**Background**
A firm that hires out security equipment to event venues, ports and site gates needs a small radio-controlled robot that drives under parked vehicles and shows the underside to an operator at a hand console. Units come back wet, oily and knocked about, and go out again the next day.

**Goals**
- Set off in any direction without turning first, and turn on the spot, at 3 km/h or more.
- Carry 3 kg on the deck, also up a 15 degree ramp in any direction.
- Look anywhere from straight up, through ahead, to straight down, with a view at least 100 degrees wide, its own light and sound. A picture of what is overhead must always be one switch away.
- Run 4 hours at 40 W average from a 24 V battery, like the rest of the fleet. The console runs 6 hours.
- Work at 80 m in the open, and stop within 1 second if the radio link is lost.

**Constraints**
- Body and wheels within 420 x 420 mm and 110 mm high. An antenna may reach past the plan if it can be brought below that height.
- At least 15 mm clear under the body.
- Robot no more than 8 kg, liftable with one hand. Console no more than 2 kg, with a picture at least 140 mm wide and controls for gloved hands.
- Robot sealed to IP54. Oil and fuel lie on the floors.
- Rides in vans: unladen, it takes 5 g knocks in any direction.
- Wheels and battery can be changed at the depot with hand keys.
- 200 sets a year. This is a premium product: a long hire life counts for more than a low price, but waste must be justified.
- The maker is a small equipment builder with printing, sheet-metal, turning, milling and electronics benches. Ordinary suppliers cast, forge, extrude, mould, weld, cut, coat and sell standard parts.

## Design

**Driving off in any direction**

I start with weight. I allow 7.1 kg for the robot, plus 3 kg on deck: 10.1 kg, or 99 N. A 15 degree ramp takes 99 x sin 15 = 25.6 N, and I add 3 N for rolling.

Plain wheels can't sidestep, so the choice is between mecanum and omni wheels. Mecanum rollers sit at 45 degrees, so their pins cross the wheel's plane and need slanted seats. Omni rollers lie tangent, with every pin of a row in one flat plane. Two simple mouldings can then trap them, so I take omni wheels with their axles on the body's diagonals. That also leaves nose, tail and sides free.

Three wheels or four? I choose a 24 V, 20 W gearmotor giving 0.9 N m at 200 rpm, which is 0.9 / 0.05 = 18 N at the rim of a 100 mm wheel. In its worst direction a three-wheeler gets 1.5 x 18 = 27 N, short of 28.6. Four wheels get 2 x 18 = 36 N along a diagonal, where only two of them drive, and 51 N straight ahead. The worst case asks 0.72 N m of each driving motor. Diagonal speed is 0.314 m x 200 / 60 = 1.05 m/s, or 3.8 km/h.

There is no suspension. On an uneven floor two wheels may carry everything, 50 N each. The outer roller row stands 50 mm from the gearbox face, so the 8 mm shaft sees 2.5 N m, or 50 MPa. The six M3 gearbox screws share the same moment at about 2 x 2500 / (6 x 15.5) = 54 N on the worst one. A 5 g knock on four wheels, unladen, is 87 N per wheel and 87 MPa.

**Finding room for motors and battery**

Each motor reaches 96 mm inward from its corner wall, connector included, and its top is at 75.5 mm. A 35 mm battery above the motors, with pads and deck, would make the robot about 117 mm high. So the 190 x 72 x 35 mm pack lies low and crosswise between the motors' tails, with 3 to 4 mm to spare. The body's sole is at 20 mm and the deck at 97. Wheels, deck lamps and camera drum all top out at 100, and the rails round the load at 105.

**Wheels that a straight mould can make**

One row of nine rollers leaves gaps, so each wheel has two rows, turned 20 degrees to each other. A 19 mm roller covers 20.8 degrees of the circle after its edges are rounded, so the tread just closes. The rollers are NBR, for the oil, moulded round brass sleeves that run on 3 mm steel pins. Disc and keeper are glass-filled nylon, parted in the plane of the pins. At 1,600 of each a year, moulds make sense; printed nylon would have rougher seats.

An aluminium hub, turned in one piece, passes through both rows and onto the shaft. Two M4 screws clamp it on the shaft's flat. A depot changes a wheel with one key, reaching between two rollers.

**A nose that looks up and down**

An open tilting bracket would collect dirt. A fixed dome would need a large clear bulge that scratches. I put the camera in a sealed aluminium drum, 60 mm across and 65 long, that turns as a whole and needs only a 15 mm glass disc. The lens sits 0.2 mm behind the glass. From a pupil taken 3 mm inside the lens, the 60 degree ray crosses the 13 mm aperture at 3.2 x tan 60 = 5.5 mm radius, against 6.5. The glass bends it inward, and it leaves the drum's skin at about 8.0, against 8.45, so the drum doesn't cut the 120 degree view.

The drum runs in two sealed 8 x 16 x 5 bearings in milled cheeks. A micro servo rated at 0.1 N m drives one end through its spline. It floats on rubber grommets, so it follows the drum's axis and doesn't fight the bearings. The drum is nearly balanced, so the load is friction, mostly from the felt rings over the bearings. I estimate 25 to 60 N mm, still to be tested. The camera's lead leaves through the other trunnion, with three loose turns inside the drum to take up the 180 degree swing. A pin in a curved slot stops the drum if the servo overruns.

Swinging from ahead to overhead takes a second, so a second, fixed camera looks up through the rear deck. The operator switches pictures over the radio link.

**One body and one pan**

A folded sheet box would have seams to seal and no true faces for four gearboxes and two bearing cheeks. A casting would save metal, but needs a pattern, and machining on nearly every wall anyway. At 200 a year I mill the shell from a 6061 billet, with 4 mm walls and a 3 mm deck. The price is waste: the block, 288 x 288 x 62 mm, weighs 13.9 kg, and most of it becomes chips. Board pillars are left standing under the deck, so no board screw pierces it.

On a bare deck a load needs a friction of tan 15 = 0.27 to stay put on the ramp, which oil may not leave it. So four aluminium rails, all alike, stand round a space of 206 x 130 mm; a bigger load isn't held. The height limit leaves 110 - 97 = 13 mm for them, but a rear rail that high would cut the upward camera's view, whose 60 degree ray is by then 17.2 x tan 60 = 30 mm from the lens axis. At 8 mm high it is 12.2 x tan 60 = 21 mm, and the rail stands 23 mm away. Gaps at the corners let water run off, and the rail screws end in blind pillars of their own.

The pan below is milled too, and carries only the battery, under two bent straps. It closes on a foam gasket with ten M4 screws. Small raised lands take the screw force and set the squeeze. O-rings seal the gearbox bosses, sealing washers the panel fittings, and foam strips the cheeks. A membrane vent lets the shell breathe.

**Wires that stay put**

The robot's leads stay in the shell and the camera drum, and most plug into boards hanging under the deck. Only the two battery wires cross to the pan, with enough slack to lay it beside the shell. Battery current runs through a 10 A fuse and the main switch. Charging has its own 4 A fuse and a keyed socket that refuses the console's barrel plug. Both radio modules share one hinged rod antenna.

**The console**

Gloves rule out a touch screen as the control, so I use two stick gimbals, toggles and buttons round a 7 inch panel with a 154 mm wide picture. The case is milled, like the shell. A sheet plate behind the screen carries the boards on one side and presses the panel forward through foam on the other. The battery stands in a printed frame between plate and lid.

**Building and servicing**

Wheels and camera head are built on the bench. The deck rails are screwed to the shell first, and it lies on them while upward camera, boards and head go in, then fittings and motors, and all leads are plugged in. The pan is connected and closed, and wheels and antenna go on last. A battery change means ten pan screws, one plug, four strap screws and fresh foam pads on the new pack.

**Against the brief**

- Any direction at 3 km/h: met on level ground, 3.8 km/h along a diagonal at 24 V, and in proportion still 3.1 at 20 V, when the pack is nearly empty; that last figure is to be timed. With all four wheels driving the same way round it turns on the spot, at up to 1.05 / 0.2055 = 5.1 rad/s.
- 3 kg up 15 degrees: met on torque. Grip is to be tested: on the diagonal two tyres need a friction of 14.3 / 23.9 = 0.6, which an oily ramp won't give. That is a miss: even straight up, four tyres need 10.1 / 23.9 = 0.42. The robot must stay off oily ramps, and the buyer must say whether that will do. At the ramp's crest, crossed square on, the belly clears by 2 mm at best, and by almost nothing when the outer rollers carry. That is too little: larger wheels must lift the body, within the 5 mm of height still free. The rails stop a load of up to 206 x 130 mm from sliding off the deck or onto the rear window. A bigger one lies on top of them and still needs a friction of 0.27 to stay put, or a strap, which isn't in the model yet.
- View: met for range, width and the second picture, as long as a load on deck doesn't overhang the rear window: 120 degrees, and about 2 x atan(33.5 / 25.2) = 106 straight down, where the pan's edges cut in. The 106 hangs on the pupil I assumed, and is to be measured with the real lens. A load against the rear rail and more than 15 mm high still hides part of the second picture, on the side toward the nose. Sound is fitted, to be tested. Light is fitted ahead and upward, to be tested; straight down it is missed, since no lamp points there. A lamp must go into the drum beside the glass and turn with it; its room, seal and glare have to be worked out.
- 4 hours: to be tested. 22.2 V x 8 Ah / 40 W = 4.4 h, but a pack that gives less than 90 % of its capacity, through age, cold or an early cut-off, misses it. The depot must run its packs down at 40 W to the robot's own cut-off, as cold as the hire will be, and retire any that end before 4 hours.
- Console 6 hours: 55 Wh / 7.1 W = 7.8 h before converter losses; to be tested.
- 80 m: to be tested. Link loss: the controller stops the wheels after half a second; to be tested. There is no brake, and the robot would creep on a ramp, so the controller then holds the wheels by their encoders, at 25.6 / 2 x 0.05 = 0.64 N m per motor; to be tested on a ramp. If the power fails, nothing holds the robot there. Relays must then short the motors, which slows it but can't hold it; their rating and their room under the main board have to be worked out, and they are to be tested on a ramp too. The model below still lacks the drum's lamp and guard, these relays, the larger wheels and their pivot or springs, the oil-proof seals, the load strap and the travel cradle, and isn't to be released without them.
- Size: met, 380 x 380 x 105 mm. The folded antenna trails to 297 mm behind the centre, which the driver must remember when turning.
- Clearance: met, 20 mm. But along an axle the robot runs on 19 mm rollers, and an edge of 10 mm will stop it.
- Mass: 7.1 and 1.6 kg by estimate, within both limits; to be weighed, the robot with its drum lamp and guard, relays, larger wheels and their pivot or springs, for which 8 - 7.1 = 0.9 kg is left.
- Picture width: met, 154 mm. Gloved use: to be tested.
- One-hand lift: the handle's opening is 73 mm wide, tight for four gloved fingers, and the main switch lies behind them, where they may press it; to be tested.
- IP54: to be tested. The motor shafts rely on sealed bearings and an oiled felt ring. The drum's O-rings and the panel washers are EPDM, which swells in oil and fuel: they must become NBR, and the foam needs a grade that resists both. The console, with open gimbals and a speaker grille, is not sealed and must be kept out of the rain. Since units come back wet, I have to ask the buyer whether it needs a cover.
- 5 g: missed. The sum above holds only for a knock shared by four wheels. On one wheel it is 348 N at 50 mm, which is 346 MPa in the shaft and more than the gearbox's front bearing should take. It must travel in a cradle that grips the body and leaves the wheels free. Where it grips and how the van holds it have to be worked out, and it is itself to be tested at 5 g.
- Hand keys: met for wheels (3 mm) and battery (2.5 and 2 mm).
- Hire life: not shown. Rollers, gearmotors and the drum's lead have to be run until they wear out, in grit and oil.
- Cost: not costed. The billets for shell, pan and console case are the first place to look. Their waste isn't justified until they are priced against cast blanks.

Two more weak spots: with rigid axles one wheel can lift and lose drive, and a narrow post meets the drum before the shell, since the drum stands 15 mm proud of the front wall. Both stay open. On the diagonal a lifted wheel can leave 18 N where the laden ramp asks 28.6, so a pivot or springs for the wheels have to be worked out. The drum needs a guard too. Its view sweeps the whole front, so a bar across it will show in the picture at some tilt; its place and thickness have to be worked out.

design.py (build123d, millimetres) builds the pieces and their assembly, and ends with product, the parts list, where each made piece names the folder of its shop programs. Its other words: bodies: what moves as one, the first standing still; joins: how the copies of a body hold; joints: a tree, each at 0 in the pose drawn; rolls: how it runs on the floor; cables: drawn only; order: each copy with the way it comes from, and how far; show: about six seconds of the product at work; along: threaded on before the wire is fixed; carries: the load of its use; yearly: how many are made in a year; spec: the ratings, loads, sizes and flows of such a product; drives: what moves each axis. Part 1 of 3:

FILE: design.py
"""Under-vehicle inspection robot on four omni wheels, with its hand console standing on the deck rails. The nose points to -y."""

import math

from build123d import *


# Shell
BLOCK = 144  # centre to the face of each of the four side blocks
BLOCK_HALF = 72
RECESS = 135  # centre to the wall beside a block
STEP_R = 6.5
CORNER_WALL = 169  # centre to the wall that carries a motor
SHELL_Z, EAVE_Z, DECK_Z = 35, 88, 97
BEVEL = DECK_Z - EAVE_Z
EDGE_R, EDGE_BREAK = 0.5, 0.3  # round on the upright corners and chamfer on the cut edges of shell, tray and console case
WALL, DECK_T = 4, 3
ROOF_Z = DECK_Z - DECK_T
LEDGE_Z, LEDGE_W = 86, 6  # step under the bevel
ROOM_R = 8.5
MOTOR_SEAT_R, MOTOR_SEAT_Z = 4.5, 66  # tighter corners beside each gearbox, up to that height, which leave it a flat as wide as its face
POST_FROM, POST_TO = 53, 62  # where the wall thickens for the tray screws
BAY_FROM, BAY_TO = 65, 74  # the same behind the headlights
NOTCH_HALF, NOTCH_Y, NOTCH_R = 34, -95.5, 2.5
NOTCH_WALL = 5
CHEEK_T, CHEEK_GAP = 11, 0.2
CHEEK_X = NOTCH_HALF + CHEEK_T
SEAL_T, SEAL_W, SEAL_GAP = 3, 2.4, 1.6  # foam seal round a cheek, free and squeezed
LEAD_W, LEAD_ANGLE, LEAD_HALF = 1, 30, 50  # taper on the rim that eases the cheek seals in
MOTOR_RING, MOTOR_RING_SEAT = (12, 1), 1.4  # O-ring round a gearbox's boss, in a chamfer behind the wall
CHEEK_SCREWS = [(41, 58 + 18 * k) for k in (-1, 0, 1)]  # x, z
HEADLIGHT_X, HEADLIGHT_Z = 56.5, 57
SIDE_Z = 59  # height of handle and main switch
SWITCH_D, PANEL_D, SMA_HOLE = 22, 12, 6.5
WASHER_T, WASHER_GAP = 0.8, 0.6  # sealing washers under the flanges of the robot's fittings, free and squeezed
TOP_CAMERA_Y, CAMERA_PAD, CAMERA_BORE = 98, 38, 23
DECK_LAMP_X = 36
RAIL, RAIL_R, RAIL_EDGE, RAIL_X, RAIL_Y, RAIL_SCREW_X = (190, 10, 8), 2, 0.8, 108, 70, 50  # four alike round the load; the rear one stays out of the upward camera's view
REAR_Z, FUSE_X, CHARGE_FUSE_X, JACK_X, DIPLEXER_Z = 66, -41, 20, 41, 80  # fittings in the rear wall
POST_SCREW = (66.5, 137)
CHEEK_FOOT_X, CHEEK_FOOT_Y = 39, (-126, -103)

# Tray, which carries only the battery
TRAY_Z, TRAY_EDGE = 20, 4  # ground clearance; the chamfer runs on as the bevel under each block
TRAY_T, TRAY_WALL, TRAY_R, TRAY_SEAT_D, TRAY_SEAT_Z = 2.5, 5, 6.5, 8.2, 30.5
GASKET_T, GASKET_GAP, GASKET_INSET, GASKET_W = 1.5, 1, 0.5, 6
LAND_D, LAND_HOLE = 6.5, 7.2  # lands that stand through the gasket and take the screws' force
FLOOR_Z, TRAY_TOP = TRAY_Z + TRAY_T, SHELL_Z - GASKET_GAP
STRAP_Z, PILLAR_D = 30, 7
BATTERY = (190, 72, 35)
PACK_SOCKET_X, PACK_PLUG, PACK_PLUG_OUT, PACK_PLUG_GRIP, PACK_POLES = 0, (15.6, 16, 8), 12, 0.04, 7.2  # XT60 in the battery's rear face
PAD, PAD_GAP = (16, 48, 3), 2  # foam pad, free and squeezed
RIB_T = 5  # stops at the battery's ends
STRAP_X, STRAP_W, STRAP_T, STRAP_R, STRAP_FOOT, STRAP_SCREW_Y, STRAP_HOLE = 40, 16, 1.5, 1.5, 54, 48, 4
STRAP_HALF, STRAP_H = BATTERY[1] / 2 + PAD_GAP, FLOOR_Z + BATTERY[2] + 2 * PAD_GAP - STRAP_Z

# Boards, which hang under the deck with their parts toward the tray
BOARD_Z = 87
BOARD_T, BOARD_R, BOARD_HOLE = 1.6, 2, 3.2
MAIN_BOARD, MAIN_BOARD_Y, MAIN_PITCH = (120, 76), 4, (112, 48)
MAIN_SOCKETS = {  # x toward the nose, y toward the main switch
    "rear left motor": (-19, -27), "rear right motor": (-7, -27), "front right motor": (7, -27), "front left motor": (19, -27),
    "left deck lamp": (-29, -11), "right deck lamp": (-36, 2), "left headlight": (29, -11), "right headlight": (36, 2),
    "servo": (43, -7), "switch lamp": (-47, 2), "receiver": (-52, 11), "video": (52, 11), "supply": (-42, 25),
}
RADIO, RADIO_PITCH, RADIO_X = (28, 44), 37, 112

# Wheel drives
AXLE_Z, WHEEL_OUT = 50, 205.5
WHEELS = {"front right": (225, -11), "front left": (315, -46), "rear left": (45, 0), "rear right": (135, -33)}  # azimuth, turn
GEARBOX_D, GEARBOX_L, SHAFT_OFFSET, MOTOR_PCD = 37, 24, 7, 31  # face of a 37 mm spur gearbox, 6 x M3
CAN_D, CAN_L, ENCODER_D, ENCODER_L, MOTOR_SOCKET_H, MOTOR_SOCKET_L = 36, 57, 34, 12, 17, 3
BOSS_D, BOSS_L = 12, 8
# A wheel's outer row runs 50 from the gearbox. With 3 kg aboard and on two wheels it takes 50 N: 50 MPa in the shaft, and 215 N on the front one of two 688 bearings (590 N static).
SHAFT_D, SHAFT_L, SHAFT_FLAT, SHAFT_INSIDE = 8, 27, 3.5, 21
MOTOR_HOLES = [(SHAFT_OFFSET + MOTOR_PCD / 2 * math.cos(math.radians(a)), MOTOR_PCD / 2 * math.sin(math.radians(a))) for a in range(30, 360, 60)]

# Omni wheel
WHEEL_D, ROLLERS, ROLLER_D, ROLLER_L, ROLLER_EDGE = 100, 9, 19, 19, 0.6
PITCH = 360 / ROLLERS
PIN_R = (WHEEL_D - ROLLER_D) / 2
ROW = ROLLER_D / 2  # wheel centre to the middle of a row
PIN_D, PIN_L, SEAT_D, SEAT_L = 3, 26, 3.1, 26.4
SLEEVE_D, SLEEVE_BORE, SLEEVE_L = 5, 3.1, 20.2
SPOKE_R, SPOKE_HALF, TIP_T, TIP_GAP = 46.6, 6, 1.3, 0.5
WINDOW_W, WINDOW_FLOOR, WINDOW_R = 20.8, 30, 3
DIMPLE_FROM, DIMPLE_RIM, DIMPLE_DEPTH = 33.8, 1.6, 2
WHEEL_BORE, BOLT_R, BOLT_HOLE, EYE_D, EYE_R = 22, 24, 4.4, 6, 23.5
CORE_IN, CORE_OUT, CORE_BOSS, CORE_RIB, CORE_FLOOR, SPACER_R = 13.4, 27.2, 4.4, 2, 2.5, 29.4
CORE_R, ROOT_R = 1.6, CORE_FLOOR / 2  # upright corners of the pockets; round at their floors and at the roots of the keeper's spokes
NUT_FLATS, NUT_DEPTH, NUT_BOSS = 7.3, 4.2, 5.6  # hexagon pockets for M4 nuts and bolt heads
DRAFT = 1
WHEEL_FACE = ROW + SPOKE_HALF
NUT_SEAT = WHEEL_FACE - NUT_DEPTH
CAP_D, CAP_T, CAP_EDGE = 58, 5, 1.2
PILOT_D, PILOT_END = 21.8, -12
STEM_D, STEM_END, HUB_LEAD = 16, -31.5, 0.5
MOTOR_FACE = CORNER_WALL - WALL - WHEEL_OUT  # from the wheel's centre
HUB_BORE_L = MOTOR_FACE + SHAFT_L - STEM_END  # the shaft's end seats on the floor of the bore
SHAFT_FELT, SHAFT_FELT_GAP, SHAFT_FELT_SEAT = (11.8, 7.7, 2), 1.8, 12  # oiled felt ring between boss and hub, free and squeezed
FELT_SEAT_L = MOTOR_FACE + BOSS_L + SHAFT_FELT_GAP - STEM_END
SET_SCREWS, SET_SCREW_TURN = (-27, -19.5), PITCH  # both on the flat, between two bolts and in line with a spoke of the inner row, where a straight driver passes between two rollers

# Camera drum
DRUM_Y, DRUM_Z, DRUM_D, DRUM_L, DRUM_EDGE, DRUM_TILT = -129, 70, 60, 65, 0.5, 45
DRUM_BORE, DRUM_SEAT, END_T, END_SUNK = 54, 55, 8.8, 0.4
RING_CORD, GROOVE_D, GROOVE_W, GROOVE_X = 1, 53.4, 1.4, 24.8  # O-ring 53 x 1 in each cap
END_FACE = DRUM_L / 2 - END_SUNK
END_INNER = END_FACE - END_T
END_SCREW_X, END_SCREW_ANGLES, END_SCREW_SUNK = 28, (120, -120), 0.2
WINDOW_SEAT_D, WINDOW_SEAT_Z, WINDOW_HOLE, WINDOW_EDGE, GLASS_D, GLASS_T = 15.5, 28, 13, 0.7, 15, 1
MIC_X, MIC_HOLE = -19, 2.5
MIC_L = 10  # the microphone's boot is bonded to the drum's bore all round the hole, and stands clear of the carrier
MIC_Z = DRUM_BORE / 2 - MIC_L
BEARING, BEARING_SEAT, TRUNNION_D = (8, 16, 5), 16.01, 8.005  # sealed 688, tight on a k5 seat and sliding in an H7 bore
COLLAR_D, CHEEK_HOLE = 10, 12.4
TRUNNION_BORE = 6.2  # passes the camera lead's JST SH plug, 5 x 2.8
SPLINE_TEETH, SPLINE_ROOT, SPLINE_TIP, SPLINE_PLAY, SPLINE_L, SPLINE_BACK = 21, 2.2, 2.45, 0.03, 6, 6.5
STOP_R, STOP_SLOT, STOP_DEPTH, STOP_PIN, STOP_SEAT, STOP_OUT = 14, 3.4, 3, (3, 10), 2.98, 4
FELT, FELT_HUB = (18.5, 14.5, 2), (14.4, 1.3)  # a narrow ring, squeezed only 0.1 so that it hardly brakes the drum
CAMERA_W, CAMERA_PITCH, CAMERA_SPACER, CAMERA_SOCKET = 32, 28, 2, (-9, -2)  # 32 mm board camera
LENS_D, LENS_H, LENS_GAP, HOLDER_H = 12, 16, 0.2, 7  # the M12 lens stands in the aperture, close behind the glass, which leaves its 120 degrees clear
CAMERA_Z, TOP_CAMERA_Z = (seat - LENS_GAP - LENS_H for seat in (WINDOW_SEAT_Z, DECK_Z - GLASS_T))
CARRIER_Z, CAMERA_PAD_Z = CAMERA_Z + CAMERA_SPACER, TOP_CAMERA_Z + CAMERA_SPACER
LOOP_R, LOOP_PITCH, LOOP_TURNS = 8.5, 5, 3  # slack coil of the camera lead about the tilt axis
CLIP_Y, CLIP_R, CLIP_T, CLIP_SCREW = 22, 2.6, 1.6, -7  # holds the lead on the pivot cheek
CARRIER_T, CARRIER_R, CARRIER_HALF, CARRIER_END, CARRIER_NECK, CARRIER_WINDOW = 2, 2, 17.5, -23, 17.2, 16
TAB_HALF, TAB_END, TAB_R, TAB_HOLE, TAB_NOTCH = 12.5, 1.5, 3, (8.5, 6), 10
SERVO, SERVO_NOSE, SERVO_EARS, EAR_T, SERVO_SPACER = (23, 12, 22.5), 6, (-8.3, 19.3), 2, 7
GROMMET_D, GROMMET_WAIST, GROMMET_BORE, GROMMET_LIP = 4.4, 3.6, 2.6, 0.7  # the servo floats on rubber and follows its spline
GROMMET_L = EAR_T + 2 * GROMMET_LIP

# Handle
HANDLE_HALF, HANDLE_OUT, HANDLE_H, HANDLE_KNEE, GRIP_HALF, GRIP_T = 52, 37, 18, 14, 36, 5
OPENING_HALF, OPENING_R, HANDLE_EDGE = 36.5, 4.5, 0.8
HANDLE_SCREW_X, HANDLE_POCKET, HANDLE_POCKET_R, HANDLE_FOOT = 45, (11, 14), 3.2, 8
BONDED_RING, BONDED_LIP = (7, 5.4, 1), (5.4, 4, 1.25)  # M4 bonded seal under each nut

# Console, seen from behind: x toward the speed stick, y up, z from the face to the lid
CONSOLE_AT, CONSOLE_TURN = (0, -20), -7  # both feet stand on the side rails of the deck
CASE_X, CASE_Y = 138, 72
CASE_QUARTER = [(134.5, 32), (CASE_X, 41), (CASE_X, 57.5), (123.5, CASE_Y), (97, CASE_Y), (82, 66)]
CASE_DEPTH, LID_T, CASE_EDGE = 44.5, 2.5, 2
CASE_WALL, FACE_T, CASE_R = 3, 3.5, 5.5
LOBE_X, LOBE_W, LOBE_H = 45, 11, 3.5
LID_SCREWS = [(134.5, 49), (LOBE_X, 62.7)]
OPENING, OPENING_CORNER, OPENING_EDGE = (155, 86), 2.2, 0.8
SCREEN, SCREEN_GASKET_T, SCREEN_GAP = (165, 100, 3.5), 2, 1.4  # 7 inch panel
SCREEN_Y, SCREEN_PLAY, SCREEN_PAD_X = -2.5, 0.5, 70  # its border is 4.5 above the active area and 9.5 below, at the tail
TAIL_HALF, TAIL_ROOM = 25, 2.5  # relief in which the tail folds behind the panel
SHELF_Z = FACE_T + SCREEN_GAP + SCREEN[2] + PAD_GAP
STICK_AT, STICK_HOLE, STICK_SCREWS, STICK_PIVOT, STICK_PUSHED = (110.5, 8.5), 36, (35, 41), 7, 30
BUTTON_AT, TOGGLE_AT = (102.5, 53.5), (120, 49)
TOP_X, TOP_Z, AERIAL_X, AERIAL_TURN = 110.5, 19, 70, 18
USB_X, USB_Z = 72, 30  # socket in the bottom edge, through which recordings are read out
PLATE, PLATE_T, RIBBON_SLOT, RIBBON_AT = (174, 117), 1.5, (30, 4), (44, -0.5)
PLATE_SCREW_X, PLATE_SCREW_Y, PLATE_EAR = 60, (54.5, -57), 9
STANDOFF_D, STANDOFF_L = 4.2, 6  # standoffs in the console
CARD, CARD_AT, CARD_PITCH = (84, 46), (44, 26), (76, 38)  # stick board and recorder, one on each side
CARD_SOCKETS = {  # x, y on the stick board
    "direction toggle": (-27, 18), "top lamp button": (-17.5, 18), "direction stick": (-6.5, 18), "speed stick": (6.5, 18), "front lamp button": (17.5, 18), "speed toggle": (27, 18),
    "speaker": (-27, -18), "battery": (-16, -18), "switch": (-5, -18), "transmitter": (9, -18), "recorder": (24, -18), "charge": (-18.5, -5.3),
}
CONSOLE_RADIO_AT = (71, -26)
RECORDER_USB = (28, -12)
PACK, PACK_Y, PACK_PAD_X = (100, 48, 28.5), -31, 30
FRAME_PLAY, FRAME_T, FRAME_GAP, FRAME_NOTCH = 0.5, 2.5, 0.3, (-42, 14, 14)  # frame round the console's battery; place, width and depth of its notch for the leads
TONGUE, TONGUE_Y, TONGUE_PLAY = (12, 1.3), 14, 0.2  # its four tongues in the screen plate
SPEAKER_AT, SPEAKER_D, GRILLE_D, GRILLE_PITCH = (-108, -42), 28, 3, 6

# Tapped holes: tap drill, drilled depth, thread depth
TAPS = {"tray": (3.3, 10, 7.5), "cheek": (2.05, 6, 4.8), "servo": (1.6, 4.5, 3.8), "camera": (1.6, 6.5, 5.2), "end": (2.5, 8, 6.6), "carrier": (2.5, 6.5, 5), "lid": (2.05, 8.5, 6.5), "plate": (2.5, 7, 5.5)}
COARSE = {2: 0.4, 2.5: 0.45, 3: 0.5, 4: 0.7}
CLEAR = {2: 2.4, 2.5: 2.9, 3: 3.4, 4: 4.5}
SINK_D = 6.72  # head of ISO 10642 M3
POINT = math.tan(math.radians(31))  # height of a 118 degree drill point, per mm of radius

BASE = (Align.CENTER, Align.CENTER, Align.MIN)
HANG = (Align.CENTER, Align.CENTER, Align.MAX)


def four(x, y):
    return [(x, y), (-x, y), (-x, -y), (x, -y)]


def quarter_turn(points, turns):
    for _ in range(turns):
        points = [(-p[1], p[0], *p[2:]) for p in points]
    return points


def across(points):
    """A run of corners, followed by its mirror image in x."""
    return [*points, *[(-p[0], *p[1:]) for p in reversed(points)]]


def all_round(quarter):
    """The corners of the first quadrant, mirrored into all four."""
    return across(quarter) + quarter_turn(across(quarter), 2)


def outline(points):
    """A sketch through corners (x, y) or (x, y, fillet radius)."""
    with BuildSketch() as sketch:
        Polygon(*[p[:2] for p in points], align=None)
        for radius in sorted({p[2] for p in points if len(p) > 2}):
            fillet([sketch.vertices().sort_by_distance((p[0], p[1], 0))[0] for p in points if p[2:] == (radius,)], radius)
    return sketch.sketch


def slab(x0, y0, x1, y1, radius):
    return outline([(x0, y0, radius), (x1, y0, radius), (x1, y1, radius), (x0, y1, radius)])


def turned(profile):
    """A half section (r, z) on the XZ plane, for a revolve about Z."""
    return Plane.XZ * outline(profile)


def drilled(d, depth, thread=0, thread_depth=0, sink=0):
    """The room of a blind hole that runs from z = 0 down, with its thread or countersink and its drill point."""
    mouth = [(sink / 2, 1), (sink / 2, 0), (d / 2, (d - sink) / 2)] if sink else [(thread / 2, 1), (thread / 2, -thread_depth), (d / 2, -thread_depth)] if thread else [(d / 2, 1)]
    with BuildPart() as room:
        revolve(turned([(0, 1), *mouth, (d / 2, -depth), (0, -depth - POINT * d / 2)]), Axis.Z)
    return room.part


def tapped(size, use):
    return drilled(*TAPS[use][:2], size, TAPS[use][2])


def facing(point, way, x=None):
    """A place at point whose z axis points that way."""
    return Location(Plane(point, x_dir=x, z_dir=way))


def radial(azimuth, out):
    """A place on a wheel's axle: z outward, x up."""
    way = Vector(math.cos(math.radians(azimuth)), math.sin(math.radians(azimuth)), 0)
    return facing(way * out + Vector(0, 0, AXLE_Z), way, (0, 0, 1))


# ---------------------------------------------------------------- shell, tray and handle

def corner_x(wall, inset):
    """Where a wall at that distance from the centre meets the corner wall."""
    return (CORNER_WALL - inset) * math.sqrt(2) - wall


def plan(inset=0):
    """The shell seen from above, drawn in by inset."""
    block, recess, half = BLOCK - inset, RECESS - inset, BLOCK_HALF - inset
    blunt = [EDGE_R - inset] if inset < EDGE_R else []
    side = [(corner_x(recess, inset), recess), (half, recess, STEP_R + inset), (half, block, *blunt)]
    nose = side + [(NOTCH_HALF + inset, block, *blunt), (NOTCH_HALF + inset, -NOTCH_Y - inset, NOTCH_R + inset)]
    return outline([p for k in range(4) for p in quarter_turn(across(nose if k == 2 else side), k)])


def room(corner_r=ROOM_R):
    """The pocket inside the walls; corner_r rounds both ends of each wall that carries a motor."""
    block, recess = BLOCK - WALL, RECESS - WALL
    side, nose = ([(corner_x(recess, WALL), recess, corner_r), (to, recess, WALL), (start, block, ROOM_R)] for start, to in ((POST_FROM, POST_TO), (BAY_FROM, BAY_TO)))
    return outline([p for k in range(4) for p in quarter_turn(across(nose if k == 2 else side), k)])


def attic():
    """The pocket above the ledge; it keeps clear of the bevel."""
    inset = WALL + LEDGE_W
    block, recess, back = BLOCK - inset, RECESS - inset, -NOTCH_Y - inset
    corner = (corner_x(recess, inset), recess, ROOM_R)
    side = [corner, (POST_TO - WALL, recess, WALL), (POST_FROM - WALL, block, ROOM_R)]
    nose = [corner, (CHEEK_X, recess, ROOM_R), (CHEEK_X, back, ROOM_R)]
    return outline([p for k in range(4) for p in quarter_turn(across(nose if k == 2 else side), k)])


def notch_wall():
    return outline([(-CHEEK_X, NOTCH_Y), (CHEEK_X, NOTCH_Y), (CHEEK_X, NOTCH_Y + NOTCH_WALL, 4), (-CHEEK_X, NOTCH_Y + NOTCH_WALL, 4)])


def camera_pad():
    return slab(-CAMERA_PAD / 2, TOP_CAMERA_Y - CAMERA_PAD / 2, CAMERA_PAD / 2, TOP_CAMERA_Y + CAMERA_PAD / 2, 5)


POST_SCREWS = [p for k in (0, 1, 3) for p in quarter_turn(across([POST_SCREW]), k)]
FOOT_SCREWS = [(side * CHEEK_FOOT_X, y) for side in (-1, 1) for y in CHEEK_FOOT_Y]
CAMERA_HOLES = four(CAMERA_PITCH / 2, CAMERA_PITCH / 2)
BOARD_PILLARS = [(x, MAIN_BOARD_Y + y) for x, y in four(MAIN_PITCH[1] / 2, MAIN_PITCH[0] / 2)] + four(RADIO_X, RADIO_PITCH / 2)
RAIL_SCREWS = four(RAIL_SCREW_X, RAIL_Y) + four(RAIL_X, RAIL_SCREW_X)
LEAD_WALLS = [(WALL - BLOCK, 1), (NOTCH_Y, -1)]  # y of the two walls that the cheek seals slide along, and the way they face
LEAD_H = LEAD_W / math.tan(math.radians(LEAD_ANGLE))
front = lambda x, z: facing((x, -BLOCK, z), (0, -1, 0), (1, 0, 0))
rear = lambda x: facing((x, BLOCK, REAR_Z), (0, 1, 0), (0, 0, 1))
right = lambda y: facing((-BLOCK, y, SIDE_Z), (-1, 0, 0), (0, 1, 0))
HEADLIGHTS = [front(side * HEADLIGHT_X, HEADLIGHT_Z) for side in (-1, 1)]
DECK_LAMPS = [Pos(side * DECK_LAMP_X, TOP_CAMERA_Y, DECK_Z) for side in (-1, 1)]
VENT = facing((BLOCK, 0, SIDE_Z), (1, 0, 0), (0, 1, 0))  # lets the sealed shell breathe
REAR_FITTINGS = [rear(x) for x in (FUSE_X, CHARGE_FUSE_X, JACK_X)]
CHEEK_PLACES = [front(side * x, z) for side in (-1, 1) for x, z in CHEEK_SCREWS]
HANDLE_PLACES = [right(side * HANDLE_SCREW_X) for side in (-1, 1)]
AXLE_PLACES = [radial(azimuth, CORNER_WALL) for azimuth, _ in WHEELS.values()]
MOTORS = [place * Pos(0, 0, -WALL) for place in AXLE_PLACES]
MOTOR_SCREW_PLACES = [place * Pos(x, y) for place in AXLE_PLACES for x, y in MOTOR_HOLES]
WALL_HOLES = [  # diameter, places on the outer skin
    (BOSS_D, AXLE_PLACES), (CLEAR[3], MOTOR_SCREW_PLACES), (CLEAR[2.5], CHEEK_PLACES), (CLEAR[4], HANDLE_PLACES),
    (SWITCH_D + 0.2, [right(0)]), (PANEL_D + 0.2, REAR_FITTINGS), (SMA_HOLE, [rear(0)]),
]


def make_shell():
    top, far = Plane.XY.offset(DECK_Z), 2 * BLOCK
    with BuildPart() as shell:
        extrude(Plane.XY.offset(EAVE_Z) * outline(octagon(BLOCK, 0)), BEVEL, taper=45)
        step = slab(BLOCK_HALF - BEVEL, RECESS - BEVEL, far, far, STEP_R + BEVEL)
        scoops = [Rot(0, 0, 90 * k) * s for k in range(4) for s in (step, slab(-far, RECESS - BEVEL, BEVEL - BLOCK_HALF, far, STEP_R + BEVEL))]
        for scoop in [*scoops, slab(-NOTCH_HALF - BEVEL, -far, NOTCH_HALF + BEVEL, NOTCH_Y + BEVEL, NOTCH_R + BEVEL)]:
            extrude(-(top * scoop).face(), BEVEL, taper=45, mode=Mode.SUBTRACT)
        extrude(Plane.XY.offset(EAVE_Z) * plan(), BEVEL, mode=Mode.INTERSECT)
        extrude(Plane.XY.offset(SHELL_Z) * plan(), EAVE_Z - SHELL_Z)
        chamfer(shell.edges().group_by(Axis.Z)[0], EDGE_BREAK)
        extrude(Plane.XY.offset(SHELL_Z) * room(), LEDGE_Z - SHELL_Z, mode=Mode.SUBTRACT)
        extrude(Plane.XY.offset(SHELL_Z) * room(MOTOR_SEAT_R), MOTOR_SEAT_Z - SHELL_Z, mode=Mode.SUBTRACT)
        extrude(Plane.XY.offset(LEDGE_Z) * attic(), ROOF_Z - LEDGE_Z, mode=Mode.SUBTRACT)
        extrude(Plane.XY.offset(SHELL_Z) * notch_wall(), LEDGE_Z - SHELL_Z)
        with BuildSketch(Plane.XY.offset(SHELL_Z)):
            with Locations(*[(0, y + side * LEAD_W / 2) for y, side in LEAD_WALLS]):
                SlotCenterToCenter(2 * LEAD_HALF, 3 * LEAD_W)
        extrude(amount=LEAD_H, taper=LEAD_ANGLE, mode=Mode.SUBTRACT)
        with Locations(*[facing((x, y, BOARD_Z), (0, 0, -1)) for x, y in BOARD_PILLARS]):
            Cylinder(PILLAR_D / 2, ROOF_Z - BOARD_Z, align=HANG)
            add(tapped(3, "plate"), mode=Mode.SUBTRACT)
        with Locations(*[(x, y, ROOF_Z) for x, y in RAIL_SCREWS]):
            Cylinder(PILLAR_D / 2, ROOF_Z - BOARD_Z, align=HANG)
        with Locations(*[(x, y, DECK_Z) for x, y in RAIL_SCREWS]):
            add(tapped(3, "plate"), mode=Mode.SUBTRACT)
        extrude(Plane.XY.offset(CAMERA_PAD_Z) * camera_pad(), ROOF_Z - CAMERA_PAD_Z)
        with Locations((0, TOP_CAMERA_Y, CAMERA_PAD_Z)):
            Cylinder(CAMERA_BORE / 2, ROOF_Z - CAMERA_PAD_Z, align=BASE, mode=Mode.SUBTRACT)
        with Locations((0, TOP_CAMERA_Y, DECK_Z)):
            CounterBoreHole(WINDOW_HOLE / 2, WINDOW_SEAT_D / 2, GLASS_T, DECK_T)
        with Locations(*[facing((x, TOP_CAMERA_Y + y, CAMERA_PAD_Z), (0, 0, -1)) for x, y in CAMERA_HOLES]):
            add(tapped(2, "camera"), mode=Mode.SUBTRACT)
        with Locations(*[facing((x, y, SHELL_Z), (0, 0, -1)) for x, y in POST_SCREWS]):
            add(tapped(4, "tray"), mode=Mode.SUBTRACT)
        for d, places in [*WALL_HOLES, (PANEL_D, [*HEADLIGHTS, *DECK_LAMPS, VENT])]:
            with Locations(*places):
                Cylinder(d / 2, WALL + 1, align=HANG, mode=Mode.SUBTRACT)
        with Locations(*MOTORS):
            Cone(BOSS_D / 2 + MOTOR_RING_SEAT, BOSS_D / 2, MOTOR_RING_SEAT, align=BASE, mode=Mode.SUBTRACT)
    return shell.part


STRAP_PILLARS = four(STRAP_X, STRAP_SCREW_Y)


def octagon(wall, inset):
    """The corners where four walls at that distance meet the corner walls."""
    return [p for k in range(4) for p in quarter_turn(across([(corner_x(wall, inset), wall)]), k)]


def tray_room():
    wall = RECESS - TRAY_WALL
    side = [(corner_x(wall, TRAY_WALL), wall, TRAY_R)]
    nose = side + [(CHEEK_X + 1, wall, TRAY_R), (CHEEK_X + 1, -NOTCH_Y - TRAY_WALL - 1, TRAY_R)]
    return outline([p for k in range(4) for p in quarter_turn(across(nose if k == 2 else side), k)])


def battery_ribs():
    x = BATTERY[0] / 2 + PAD_GAP
    return [Rot(0, 0, turn) * slab(x, -PAD[1] / 2, x + RIB_T, PAD[1] / 2, 2) for turn in (0, 180)]


TRAY_H = TRAY_TOP - TRAY_Z


def tray_blank():
    """The outside of the tray with the seats of its screws, before the edges are broken."""
    with BuildPart() as blank:
        extrude(Plane.XY.offset(TRAY_Z) * outline(octagon(RECESS - TRAY_EDGE + TRAY_H, TRAY_EDGE - TRAY_H)), 2 * TRAY_H)
        chamfer(blank.edges().group_by(Axis.Z)[0], TRAY_H)
        extrude(Plane.XY.offset(TRAY_Z) * plan(), TRAY_H, mode=Mode.INTERSECT)
        with Locations(*[(x, y, TRAY_SEAT_Z) for x, y in POST_SCREWS + FOOT_SCREWS]):
            Cylinder(TRAY_SEAT_D / 2, TRAY_H, align=HANG, mode=Mode.SUBTRACT)
    return blank.part


def lower_edges(blank):
    """Where the tray's sole and its slopes meet the walls and the screw seats."""
    edges = [edge for face in blank.faces() if face.normal_at().Z < -0.5 and face.bounding_box().min.Z < TRAY_Z + 0.1 for edge in face.edges()]
    return [edge for edge in edges if edges.count(edge) == 1]


def make_tray():
    with BuildPart() as tray:
        add(tray_blank())
        chamfer(lower_edges(tray.part), EDGE_BREAK)
        chamfer(tray.edges().group_by(Axis.Z)[-1], EDGE_BREAK)
        extrude(Plane.XY.offset(FLOOR_Z) * tray_room(), TRAY_H, mode=Mode.SUBTRACT)
        with Locations(*[(x, y, STRAP_Z) for x, y in STRAP_PILLARS]):
            Cylinder(PILLAR_D / 2, STRAP_Z - FLOOR_Z, align=HANG)
            add(tapped(3, "plate"), mode=Mode.SUBTRACT)
        for rib in battery_ribs():
            extrude(Plane.XY.offset(FLOOR_Z) * rib, STRAP_Z - FLOOR_Z)
        with Locations(*[(x, y, TRAY_TOP) for x, y in POST_SCREWS + FOOT_SCREWS]):
            Cylinder(LAND_D / 2, GASKET_GAP, align=BASE)
            Hole(CLEAR[4] / 2)
    return tray.part


def make_tray_gasket():
    inset = GASKET_INSET + GASKET_W
    block, recess = BLOCK - inset, RECESS - inset
    side = [(corner_x(recess, inset), recess), (POST_TO, recess), (POST_FROM, block)]
    nose = [side[0], (BAY_TO - 2, recess), (BAY_FROM - 2, block), (CHEEK_X + 1, block), (CHEEK_X + 1, -NOTCH_Y - inset)]
    with BuildPart() as gasket:
        extrude(plan(GASKET_INSET), GASKET_T)
        extrude(outline([(*p, 2) for k in range(4) for p in quarter_turn(across(nose if k == 2 else side), k)]), GASKET_T, mode=Mode.SUBTRACT)
        with Locations(*POST_SCREWS, *FOOT_SCREWS):
            Hole(LAND_HOLE / 2)
    return gasket.part


def handle_outline():
    outer = [(OPENING_HALF, 0), (HANDLE_HALF, 0), (HANDLE_HALF, HANDLE_KNEE), (GRIP_HALF, HANDLE_OUT)]
    return outline([*across(outer), *across([(-OPENING_HALF, HANDLE_OUT - GRIP_T, OPENING_R)])])


def make_handle():
    with BuildPart() as handle:
        extrude(handle_outline(), HANDLE_H / 2, both=True)
        chamfer(handle.edges().filter_by(Plane.XY), HANDLE_EDGE)
        with BuildSketch(Plane.XZ.offset(-HANDLE_FOOT)):
            with GridLocations(2 * HANDLE_SCREW_X, 0, 2, 1):
                RectangleRounded(*HANDLE_POCKET, HANDLE_POCKET_R)
        extrude(amount=-HANDLE_OUT, mode=Mode.SUBTRACT)
        with Locations(*[facing((side * HANDLE_SCREW_X, 0, 0), (0, -1, 0)) for side in (-1, 1)]):
            Hole(CLEAR[4] / 2, HANDLE_FOOT)
    return handle.part


def make_deck_rail():
    with BuildPart() as rail:
        extrude(slab(-RAIL[0] / 2, -RAIL[1] / 2, RAIL[0] / 2, RAIL[1] / 2, RAIL_R), RAIL[2])
        chamfer(rail.edges().group_by(Axis.Z)[-1], RAIL_EDGE)
        with Locations(*[(side * RAIL_SCREW_X, 0, RAIL[2]) for side in (-1, 1)]):
            add(drilled(CLEAR[3], RAIL[2], sink=SINK_D), mode=Mode.SUBTRACT)
    return rail.part


def make_battery_strap():
    t, r = STRAP_T, STRAP_R
    outside = [(STRAP_FOOT, 0), (STRAP_FOOT, t), (STRAP_HALF + t, t, r), (STRAP_HALF + t, STRAP_H + t, r + t)]
    inside = [(-STRAP_HALF, 0, r + t), (-STRAP_HALF, STRAP_H, r)]
    with BuildPart() as strap:
        extrude(Plane.XZ * outline(across(outside) + across(inside)), STRAP_W / 2, both=True)
        with GridLocations(2 * STRAP_SCREW_Y, 0, 2, 1):
            Hole(STRAP_HOLE / 2)
    return strap.part


def make_battery_pad():
    with BuildPart() as pad:
        with BuildSketch():
            RectangleRounded(*PAD[:2], 2)
        extrude(amount=PAD[2])
    return pad.part


def make_board(size, pitch):
    with BuildPart() as board:
        with BuildSketch():
            RectangleRounded(*size, BOARD_R)
            with GridLocations(*pitch, 2, 2):
                Circle(BOARD_HOLE / 2, mode=Mode.SUBTRACT)
        extrude(amount=BOARD_T)
    return board.part


def make_main_board():
    return make_board(MAIN_BOARD, MAIN_PITCH)


def make_stick_board():
    return make_board(CARD, CARD_PITCH)


# ---------------------------------------------------------------- omni wheel; z is the axle, outward

def flare(height):
    return height * math.tan(math.radians(DRAFT))


def windows(z):
    """The nine windows for the rollers at height z; they narrow toward the plane of the pins."""
    more = flare(abs(z))
    one = Pos(0, 0, z) * slab(WINDOW_FLOOR - more, -WINDOW_W / 2 - more, WHEEL_D / 2, WINDOW_W / 2 + more, WINDOW_R + more).face()
    return [Rot(0, 0, PITCH * k) * (-one if z > 0 else one) for k in range(ROLLERS)]


def dimples(tip):
    """The triangular sinking in the side of each spoke."""
    end = tip - DIMPLE_RIM
    half = (end - DIMPLE_FROM) * math.tan(math.radians(PITCH / 2))
    one = outline([(DIMPLE_FROM, 0, 0.6), (end, -half, 0.6), (end, half, 0.6)]).face()
    return [Rot(0, 0, PITCH * (k + 0.5)) * one for k in range(ROLLERS)]


def core(depth, boss):
    """One of six pockets between the bolt bosses, which keep the walls even; it rises from z = 0."""
    with BuildPart() as pocket:
        for z in (0, depth):
            less = flare(z)
            with BuildSketch(Plane.XY.offset(z)) as sketch:
                Circle(CORE_OUT - less)
                Circle(CORE_IN + less, mode=Mode.SUBTRACT)
                with PolarLocations(BOLT_R, 6, 30):
                    Circle(boss + less, mode=Mode.SUBTRACT)
                    Rectangle(BOLT_R, CORE_RIB + 2 * less, mode=Mode.SUBTRACT)
                add(sketch.faces().sort_by(Axis.X)[-1], mode=Mode.INTERSECT)
                fillet([v for v in sketch.vertices() if abs(v.Y) > 1], CORE_R - less)
        loft()
        fillet(pocket.edges().group_by(Axis.Z)[-1], ROOT_R)
    return pocket.part


def pin_seats():
    with BuildPart() as seats:
        with PolarLocations(PIN_R, ROLLERS):
            Cylinder(SEAT_D / 2, SEAT_L, rotation=(90, 0, 0))
    return seats.part


def make_wheel_disc():
    h, lean, lip = SPOKE_HALF, flare(SPOKE_HALF), SPOKE_R - TIP_T
    with BuildPart() as disc:
        revolve(turned([(0, 0), (lip, 0), (lip + lean, -h), (SPOKE_R - lean, -h), (SPOKE_R, 0), (SPOKE_R - lean, h), (0, h)]), Axis.Z)
        extrude(windows(h) + windows(-h), h, taper=DRAFT, mode=Mode.SUBTRACT)
        extrude([-(Pos(0, 0, SPOKE_HALF) * f) for f in dimples(SPOKE_R)], DIMPLE_DEPTH, taper=DRAFT, mode=Mode.SUBTRACT)
        with PolarLocations(0, 6, 30):
            add(core(SPOKE_HALF - CORE_FLOOR, NUT_BOSS), mode=Mode.SUBTRACT)
        with BuildSketch(Plane.XY.offset(h).rotated((180, 0, 0))):
            with PolarLocations(BOLT_R, 6):
                RegularPolygon(NUT_FLATS / 2, 6, major_radius=False)
        extrude(amount=NUT_DEPTH, taper=DRAFT, mode=Mode.SUBTRACT)
        for d, places in ((WHEEL_BORE, Locations((0, 0))), (BOLT_HOLE, PolarLocations(BOLT_R, 6)), (EYE_D, PolarLocations(EYE_R, 6, 30))):
            with places:
                Cone(d / 2, d / 2 + flare(SPOKE_HALF), SPOKE_HALF, align=BASE, mode=Mode.SUBTRACT)
        add(pin_seats(), mode=Mode.SUBTRACT)
    return disc.part


def make_wheel_keeper():
    tip = SPOKE_R - TIP_T - TIP_GAP
    with BuildPart() as keeper:
        revolve(turned([(0, 0), (tip, 0), (tip - flare(SPOKE_HALF), -SPOKE_HALF), (SPACER_R, -SPOKE_HALF, ROOT_R), (SPACER_R - flare(ROW - SPOKE_HALF), -ROW), (0, -ROW)]), Axis.Z)
        extrude(windows(-ROW), ROW, taper=DRAFT, mode=Mode.SUBTRACT)
        extrude([Pos(0, 0, -SPOKE_HALF) * f for f in dimples(tip + 0.4)], DIMPLE_DEPTH, taper=DRAFT, mode=Mode.SUBTRACT)
        with Locations((0, 0, -ROW)), PolarLocations(0, 6, 30):
            add(core(ROW - CORE_FLOOR, CORE_BOSS), mode=Mode.SUBTRACT)
        for d, places in ((WHEEL_BORE, Locations((0, 0))), (BOLT_HOLE, PolarLocations(BOLT_R, 6))):
            with places:
                Cone(d / 2 + flare(ROW), d / 2, ROW, align=HANG, mode=Mode.SUBTRACT)
        add(pin_seats(), mode=Mode.SUBTRACT)
    return keeper.part


def make_roller():
    end = math.sqrt((WHEEL_D / 2) ** 2 - (ROLLER_L / 2) ** 2) - PIN_R  # the tread follows the wheel's circle
    with BuildPart() as roller:
        with BuildSketch(Plane.XZ) as section:
            with BuildLine():
                ThreePointArc((end, -ROLLER_L / 2), (ROLLER_D / 2, 0), (end, ROLLER_L / 2))
                Polyline((end, ROLLER_L / 2), (SLEEVE_D / 2, ROLLER_L / 2), (SLEEVE_D / 2, -ROLLER_L / 2), (end, -ROLLER_L / 2))
            make_face()
            fillet(section.vertices().group_by(Axis.X)[-1], ROLLER_EDGE)
        revolve(axis=Axis.Z)
    return roller.part


def make_roller_sleeve():
    with BuildPart() as sleeve:
        Cylinder(SLEEVE_D / 2, SLEEVE_L)
        Hole(SLEEVE_BORE / 2)
    return sleeve.part


set_screws = lambda radius: [Rot(0, 0, SET_SCREW_TURN) * facing((radius, 0, z), (1, 0, 0)) for z in SET_SCREWS]


def hub_profile():
    top, lead = WHEEL_FACE + CAP_T, HUB_LEAD
    return [(0, STEM_END), (STEM_D / 2 - lead, STEM_END), (STEM_D / 2, STEM_END + lead), (STEM_D / 2, PILOT_END), (PILOT_D / 2 - 2 * lead, PILOT_END), (PILOT_D / 2, PILOT_END + 2 * lead),
            (PILOT_D / 2, WHEEL_FACE), (CAP_D / 2, WHEEL_FACE), (CAP_D / 2, top - CAP_EDGE), (CAP_D / 2 - CAP_EDGE, top), (0, top)]


def make_wheel_hub():
    with BuildPart() as hub:
        revolve(turned(hub_profile()), Axis.Z)
        with Locations(facing((0, 0, STEM_END), (0, 0, -1))):
            CounterBoreHole(SHAFT_D / 2, SHAFT_FELT_SEAT / 2, FELT_SEAT_L, HUB_BORE_L)
        with Locations((0, 0, STEM_END + FELT_SEAT_L)):
            Cone(SHAFT_D / 2 + HUB_LEAD, SHAFT_D / 2, HUB_LEAD, align=BASE, mode=Mode.SUBTRACT)
        with Locations(*set_screws(0)):
            Cylinder(2, STEM_D, align=BASE, mode=Mode.SUBTRACT)
        with Locations((0, 0, WHEEL_FACE)), PolarLocations(BOLT_R, 3):
            Cylinder(CLEAR[4] / 2, CAP_T, align=BASE, mode=Mode.SUBTRACT)
    return hub.part


# ---------------------------------------------------------------- camera head; x is the tilt axis, the lens looks along z

def end_screws(side):
    return [Rot(a, 0, 0) * Pos(side * END_SCREW_X, 0, DRUM_D / 2) for a in END_SCREW_ANGLES]


def make_drum():
    half, edge = DRUM_L / 2, DRUM_EDGE
    wall = [(END_INNER, DRUM_BORE / 2), (END_INNER, DRUM_SEAT / 2), (half - edge, DRUM_SEAT / 2), (half, DRUM_SEAT / 2 + edge), (half, DRUM_D / 2 - edge), (half - edge, DRUM_D / 2)]
    with BuildPart() as drum:
        revolve(outline(across(wall)), Axis.X)
        with Locations((0, 0, DRUM_D / 2)):
            CounterBoreHole(WINDOW_HOLE / 2, WINDOW_SEAT_D / 2, DRUM_D / 2 - WINDOW_SEAT_Z, 6)
            Cone(WINDOW_SEAT_D / 2, WINDOW_SEAT_D / 2 + WINDOW_EDGE, WINDOW_EDGE, align=HANG, mode=Mode.SUBTRACT)
        with Locations((MIC_X, 0, DRUM_D / 2)):
            Hole(MIC_HOLE / 2, 6)
        with Locations(*end_screws(-1), *end_screws(1)):
            add(drilled(CLEAR[3], 5, sink=SINK_D + 2 * END_SCREW_SUNK), mode=Mode.SUBTRACT)
    return drum.part


END_D, TRUNNION_END = DRUM_SEAT - 0.06, NOTCH_HALF + BEARING[2]


def rim_screws(side):
    return [place * Pos(0, 0, (END_D - DRUM_D) / 2) for place in end_screws(side)]


def end_profile():
    """Radius and distance from the drum's middle, round the outside of an end cap."""
    lead, near, far = 0.3, GROOVE_X - GROOVE_W / 2, GROOVE_X + GROOVE_W / 2
    return [(TRUNNION_D / 2 - lead, TRUNNION_END), (TRUNNION_D / 2, TRUNNION_END - lead), (TRUNNION_D / 2, NOTCH_HALF), (COLLAR_D / 2, NOTCH_HALF),
            (COLLAR_D / 2, END_FACE + FELT_HUB[1]), (FELT_HUB[0] / 2, END_FACE + FELT_HUB[1]), (FELT_HUB[0] / 2, END_FACE),
            (END_D / 2, END_FACE), (END_D / 2, far), (GROOVE_D / 2, far), (GROOVE_D / 2, near), (END_D / 2, near), (END_D / 2, END_INNER + lead), (END_D / 2 - lead, END_INNER)]


def spline(play=0):
    """The servo's output, 21 teeth."""
    radii = [(SPLINE_ROOT if k % 2 else SPLINE_TIP) + play for k in range(2 * SPLINE_TEETH)]
    return [(r * math.cos(math.pi * k / SPLINE_TEETH), r * math.sin(math.pi * k / SPLINE_TEETH)) for k, r in enumerate(radii)]


def make_drive_cap():
    back = TRUNNION_END - SPLINE_L
    bore = [(SPLINE_BACK / 2, END_INNER), (SPLINE_BACK / 2, back), (SPLINE_ROOT, back), (SPLINE_ROOT, TRUNNION_END)]
    with BuildPart() as cap:
        revolve(outline([(-x, r) for r, x in end_profile() + bore]), Axis.X)
        extrude(Plane.YZ * outline(spline(SPLINE_PLAY)), -TRUNNION_END, mode=Mode.SUBTRACT)
        with Locations(*rim_screws(-1)):
            add(tapped(3, "end"), mode=Mode.SUBTRACT)
    return cap.part


TAB_PLACES = [facing((END_INNER, side * TAB_HOLE[0], TAB_HOLE[1]), (-1, 0, 0)) for side in (-1, 1)]
STOP_FROM, STOP_SWEEP = 2, -184  # the slot, from the drum's y axis toward its -z axis and on to the far side


def stop_slot():
    with BuildSketch(Plane.YZ.offset(END_FACE)) as slot:
        with BuildLine(mode=Mode.PRIVATE):
            track = CenterArc((0, 0), STOP_R, STOP_FROM, STOP_SWEEP)
        SlotArc(track.edge(), STOP_SLOT)
    return slot.sketch


def make_pivot_cap():
    bore = [(TRUNNION_BORE / 2 + 0.5, END_INNER), (TRUNNION_BORE / 2, END_INNER + 0.5), (TRUNNION_BORE / 2, TRUNNION_END - 0.3), (TRUNNION_BORE / 2 + 0.3, TRUNNION_END)]
    with BuildPart() as cap:
        revolve(outline([(x, r) for r, x in end_profile() + bore]), Axis.X)
        extrude(stop_slot(), STOP_DEPTH, (-1, 0, 0), mode=Mode.SUBTRACT)
        with Locations(*rim_screws(1)):
            add(tapped(3, "end"), mode=Mode.SUBTRACT)
        with Locations(*TAB_PLACES):
            add(tapped(3, "carrier"), mode=Mode.SUBTRACT)
    return cap.part


def make_camera_carrier():
    t, r, z = CARRIER_T, CARRIER_R, CARRIER_Z
    side = [(CARRIER_END, z), (END_INNER - t, z, r), (END_INNER - t, TAB_END), (END_INNER, TAB_END), (END_INNER, z + t, r + t), (CARRIER_END, z + t)]
    with BuildPart() as carrier:
        extrude(Plane.XZ * outline(side), TAB_HALF, both=True)
        fillet(carrier.edges().filter_by(Axis.X).group_by(Axis.Z)[0], TAB_R)
        with Locations(facing((END_INNER, 0, 0), (1, 0, 0))):
            Hole(TAB_NOTCH / 2, t)
        extrude(Plane.XY.offset(z) * slab(CARRIER_END, -CARRIER_HALF, CARRIER_NECK, CARRIER_HALF, 2), t)
        extrude(Plane.XY.offset(z) * slab(*[s * CARRIER_WINDOW / 2 for s in (-1, -1, 1, 1)], 1), t, mode=Mode.SUBTRACT)
        with Locations(*[(x, y, z) for x, y in CAMERA_HOLES]):
            Hole(1, t)
        with Locations(*TAB_PLACES):
            Hole(CLEAR[3] / 2, t)
    return carrier.part


def make_felt_washer():
    return make_tube(*FELT)


def make_shaft_felt():
    return make_tube(*SHAFT_FELT)


# Both cheeks seat metal on metal against the front wall and the ledge, which are cut in one set-up and so line up the bearings.
CHEEK_BOX = (WALL - BLOCK - DRUM_Y, SHELL_Z - DRUM_Z, NOTCH_Y - CHEEK_GAP - DRUM_Y, LEDGE_Z - DRUM_Z)  # y, z, y, z about the tilt axis


def cheek_front(side):
    return [facing((side * x, CHEEK_BOX[0], z - DRUM_Z), (0, -1, 0)) for x, z in CHEEK_SCREWS]


def cheek_foot(side):
    return [facing((x, y - DRUM_Y, CHEEK_BOX[1]), (0, 0, -1)) for x, y in FOOT_SCREWS if x * side > 0]


def seal_line(gap):
    """Front, top and rear of the shell's opening for a cheek, drawn in by gap; y and z about the tilt axis."""
    y0, z0, y1, z1 = WALL - BLOCK - DRUM_Y + gap, CHEEK_BOX[1], NOTCH_Y - DRUM_Y - gap, LEDGE_Z - DRUM_Z - gap
    return [(y1, z0), (y1, z1), (y0, z1), (y0, z0)]


def make_cheek_seal():
    with BuildPart() as seal:
        outer = [(*p, 1.2) if k in (1, 2) else p for k, p in enumerate(seal_line(SEAL_GAP - SEAL_W))]
        extrude(outline(outer + seal_line(SEAL_GAP)[::-1]), SEAL_T)
    return seal.part


CLIP_AT = facing((CHEEK_X, CLIP_Y, 0), (1, 0, 0), (0, 1, 0))
SEAL_PLACES = {side: facing((side * (NOTCH_HALF + SEAL_T / 2) - SEAL_T / 2, 0, 0), (1, 0, 0), (0, 1, 0)) for side in (-1, 1)}


def make_cheek(side):
    """A bearing plate of the drum, about the middle of the tilt axis; side -1 carries the servo, +1 the stop pin and the lead's clip."""
    inner = lambda y: facing((side * NOTCH_HALF, y, 0), (-side, 0, 0))
    with BuildPart() as cheek:
        extrude(Plane.YZ.offset(side * NOTCH_HALF) * outline([(CHEEK_BOX[i], CHEEK_BOX[j]) for i, j in ((0, 1), (2, 1), (2, 3), (0, 3))]), side * CHEEK_T)
        with Locations(SEAL_PLACES[side]):
            add(make_cheek_seal(), mode=Mode.SUBTRACT)
        with Locations(inner(0)):
            CounterBoreHole(CHEEK_HOLE / 2, BEARING_SEAT / 2, BEARING[2], CHEEK_T)
            Cone(BEARING_SEAT / 2, BEARING_SEAT / 2 + 0.3, 0.3, align=HANG, mode=Mode.SUBTRACT)
        with Locations(*cheek_front(side)):
            add(tapped(2.5, "cheek"), mode=Mode.SUBTRACT)
        with Locations(*cheek_foot(side)):
            add(tapped(4, "tray"), mode=Mode.SUBTRACT)
        if side < 0:
            with Locations(*[facing((-CHEEK_X, y, 0), (-1, 0, 0)) for y in SERVO_EARS]):
                add(tapped(2, "servo"), mode=Mode.SUBTRACT)
        else:
            with Locations(inner(STOP_R)):
                Hole(STOP_SEAT / 2, CHEEK_T)
            with Locations(CLIP_AT * Pos(0, CLIP_SCREW)):
                add(tapped(3, "carrier"), mode=Mode.SUBTRACT)
    return cheek.part


def make_servo_cheek():
    return make_cheek(-1)


def make_pivot_cheek():
    return make_cheek(1)


# ---------------------------------------------------------------- console

WAIST_X, DIP_Y = CASE_QUARTER[0][0], CASE_QUARTER[-1][1]
STICKS = [(side * STICK_AT[0], STICK_AT[1]) for side in (1, -1)]  # speed, direction
STICK_HOLES = [(x + u, y + v) for x, y in STICKS for u, v in four(STICK_SCREWS[0] / 2, STICK_SCREWS[1] / 2)]

BUTTONS, TOGGLES = ([(side * x, y) for side in (1, -1)] for x, y in (BUTTON_AT, TOGGLE_AT))
LID_HOLES = [p for x, y in LID_SCREWS for p in four(x, y)]
on_top = lambda x, y: facing((x, y, TOP_Z), (0, 1, 0), (-1, 0, 0))
USB_AT = facing((USB_X, -DIP_Y, USB_Z), (0, -1, 0), (1, 0, 0))
EDGE_HOLES = [(16.2, [on_top(TOP_X, CASE_Y)]), (PANEL_D + 0.2, [on_top(-TOP_X, CASE_Y), USB_AT]), (SMA_HOLE, [on_top(side * AERIAL_X, DIP_Y) for side in (1, -1)])]
PLATE_SCREWS = [(side * PLATE_SCREW_X, y) for y in PLATE_SCREW_Y for side in (1, -1)]
TONGUES = four(PACK[0] / 2 + FRAME_PLAY + FRAME_T / 2, TONGUE_Y)
FACE_HOLES = [(STICK_HOLE, STICKS), (8.2, BUTTONS), (6.2, TOGGLES)]
CARD_HOLES = four(CARD_PITCH[0] / 2, CARD_PITCH[1] / 2)
PLATE_STANDOFFS = [(side * CARD_AT[0] + x, CARD_AT[1] + y) for side in (-1, 1) for x, y in CARD_HOLES]
PLATE_STANDOFFS += [(side * CONSOLE_RADIO_AT[0], CONSOLE_RADIO_AT[1] + end * RADIO_PITCH / 2) for side in (-1, 1) for end in (-1, 1)]
GRILLE = [SPEAKER_AT] + [(SPEAKER_AT[0] + GRILLE_PITCH * math.cos(k * math.pi / 3), SPEAKER_AT[1] + GRILLE_PITCH * math.sin(k * math.pi / 3)) for k in range(6)]


def case_outline():
    return outline(all_round([(*p, 6.5) if k in (0, 5) else p for k, p in enumerate(CASE_QUARTER)]))


def case_room(shelf=False):
    """The pocket of the case; below the shelf it is only as high as the screen and its tail."""
    x, top, dip, r = WAIST_X - CASE_WALL, CASE_Y - CASE_WALL, DIP_Y - CASE_WALL, CASE_R
    cut = sum(CASE_QUARTER[2]) - CASE_WALL * math.sqrt(2)
    quarter = [(x, cut - x, r), (cut - top, top, r), (CASE_QUARTER[4][0] + 1, top, r), (CASE_QUARTER[5][0] + 1, dip, r)]
    lobe = [(LOBE_X + LOBE_W / 2 + LOBE_H, dip, r), (LOBE_X + LOBE_W / 2, dip - LOBE_H, 2), (LOBE_X - LOBE_W / 2, dip - LOBE_H, 2), (LOBE_X - LOBE_W / 2 - LOBE_H, dip, r)]
    if not shelf:
        return outline(all_round(quarter + lobe))
    above, below = (SCREEN[1] / 2 + SCREEN_PLAY + side * SCREEN_Y for side in (1, -1))
    upper, lower = (quarter[:3] + [(quarter[2][0] - top + y, y, r)] for y in (above, below))
    return outline(across(upper) + quarter_turn(across(lower + [(TAIL_HALF + TAIL_ROOM, below, 2), (TAIL_HALF, below + TAIL_ROOM, r)]), 2))


def make_console_case():
    with BuildPart() as case:
        extrude(case_outline(), CASE_DEPTH)
        extrude(slab(*[s * size / 2 for s in (-1, 1) for size in OPENING], OPENING_CORNER), FACE_T, mode=Mode.SUBTRACT)
        chamfer(case.faces().sort_by(Axis.Z)[0].outer_wire().edges(), CASE_EDGE)
        chamfer(case.faces().sort_by(Axis.Z)[0].inner_wires()[0].edges(), OPENING_EDGE)
        chamfer(case.edges().group_by(Axis.Z)[-1], EDGE_BREAK)
        extrude(Plane.XY.offset(SHELF_Z) * case_room(), CASE_DEPTH, mode=Mode.SUBTRACT)
        extrude(Plane.XY.offset(FACE_T) * case_room(shelf=True), SHELF_Z - FACE_T, mode=Mode.SUBTRACT)
        for d, places in FACE_HOLES:
            with Locations(*places):
                Hole(d / 2, FACE_T)
        with Locations(*STICKS):
            Cone(STICK_HOLE / 2 + EDGE_BREAK, STICK_HOLE / 2, EDGE_BREAK, align=BASE, mode=Mode.SUBTRACT)
        with Locations(*[facing((x, y, 0), (0, 0, -1)) for x, y in STICK_HOLES]):
            add(drilled(CLEAR[3], FACE_T, sink=SINK_D), mode=Mode.SUBTRACT)
        for d, places in EDGE_HOLES:
            with Locations(*places):
                Cylinder(d / 2, CASE_WALL + 1, align=HANG, mode=Mode.SUBTRACT)
        with Locations(*[(x, y, CASE_DEPTH) for x, y in LID_HOLES]):
            add(tapped(2.5, "lid"), mode=Mode.SUBTRACT)
        with Locations(*[(x, y, SHELF_Z) for x, y in PLATE_SCREWS]):
            add(tapped(3, "plate"), mode=Mode.SUBTRACT)
    return case.part


def make_console_lid():
    with BuildPart() as lid:
        extrude(case_outline(), LID_T)
        for d, places in ((CLEAR[2.5], LID_HOLES), (GRILLE_D, GRILLE)):
            with Locations(*places):
                Hole(d / 2)
    return lid.part


def make_screen_plate():
    with BuildPart() as plate:
        with BuildSketch():
            RectangleRounded(*PLATE, 4)
            with Locations(*PLATE_SCREWS[2:]):
                RectangleRounded(PLATE_EAR, PLATE_EAR, 2)
            with Locations(*[(x, PACK_Y + y) for x, y in TONGUES]):
                Rectangle(FRAME_T + 2 * TONGUE_PLAY, TONGUE[0] + 2 * TONGUE_PLAY, mode=Mode.SUBTRACT)
            with Locations(RIBBON_AT):
                SlotOverall(*RIBBON_SLOT, mode=Mode.SUBTRACT)
            for d, places in ((CLEAR[3], PLATE_SCREWS), (STANDOFF_D, PLATE_STANDOFFS)):
                with Locations(*places):
                    Circle(d / 2, mode=Mode.SUBTRACT)
        extrude(amount=PLATE_T)
    return plate.part


def make_battery_frame():
    """Stands between screen plate and lid, and stops the battery on all four sides."""
    inside, high = [size + 2 * FRAME_PLAY for size in PACK[:2]], CASE_DEPTH - SHELF_Z - PLATE_T - FRAME_GAP
    with BuildPart() as frame:
        with BuildSketch():
            RectangleRounded(*[size + 2 * FRAME_T for size in inside], 1 + FRAME_T)
            RectangleRounded(*inside, 1, mode=Mode.SUBTRACT)
        extrude(amount=high)
        with Locations(*TONGUES):
            Box(FRAME_T, *TONGUE, align=HANG)
        with BuildSketch(Plane.XZ):
            with Locations((FRAME_NOTCH[0], high)):
                RectangleRounded(FRAME_NOTCH[1], 2 * FRAME_NOTCH[2], 3)
        extrude(amount=-PACK[1], mode=Mode.SUBTRACT)
    return frame.part


def make_screen_gasket():
    with BuildPart() as gasket:
        with BuildSketch():
            with Locations((0, SCREEN_Y)):
                RectangleRounded(*SCREEN[:2], 2)
            RectangleRounded(OPENING[0] + 1, OPENING[1] + 1, OPENING_CORNER, mode=Mode.SUBTRACT)
        extrude(amount=SCREEN_GASKET_T)
    return gasket.part


# ---------------------------------------------------------------- standard parts

KEY = {2: 1.5, 2.5: 1.5, 3: 2, 4: 2.5}


def make_screw(d, length, head, key, deep):
    """A screw whose head has that half section, with a hexagon socket."""
    tip, top = 0.12 * d, max(p[1] for p in head)
    with BuildPart() as screw:
        revolve(turned([(0, -length), (d / 2 - tip, -length), (d / 2, tip - length), *head, (0, top)]), Axis.Z)
        with BuildSketch(Plane.XY.offset(top)):
            RegularPolygon(key / 2, 6, major_radius=False)
        extrude(amount=-deep, mode=Mode.SUBTRACT)
    return screw.part
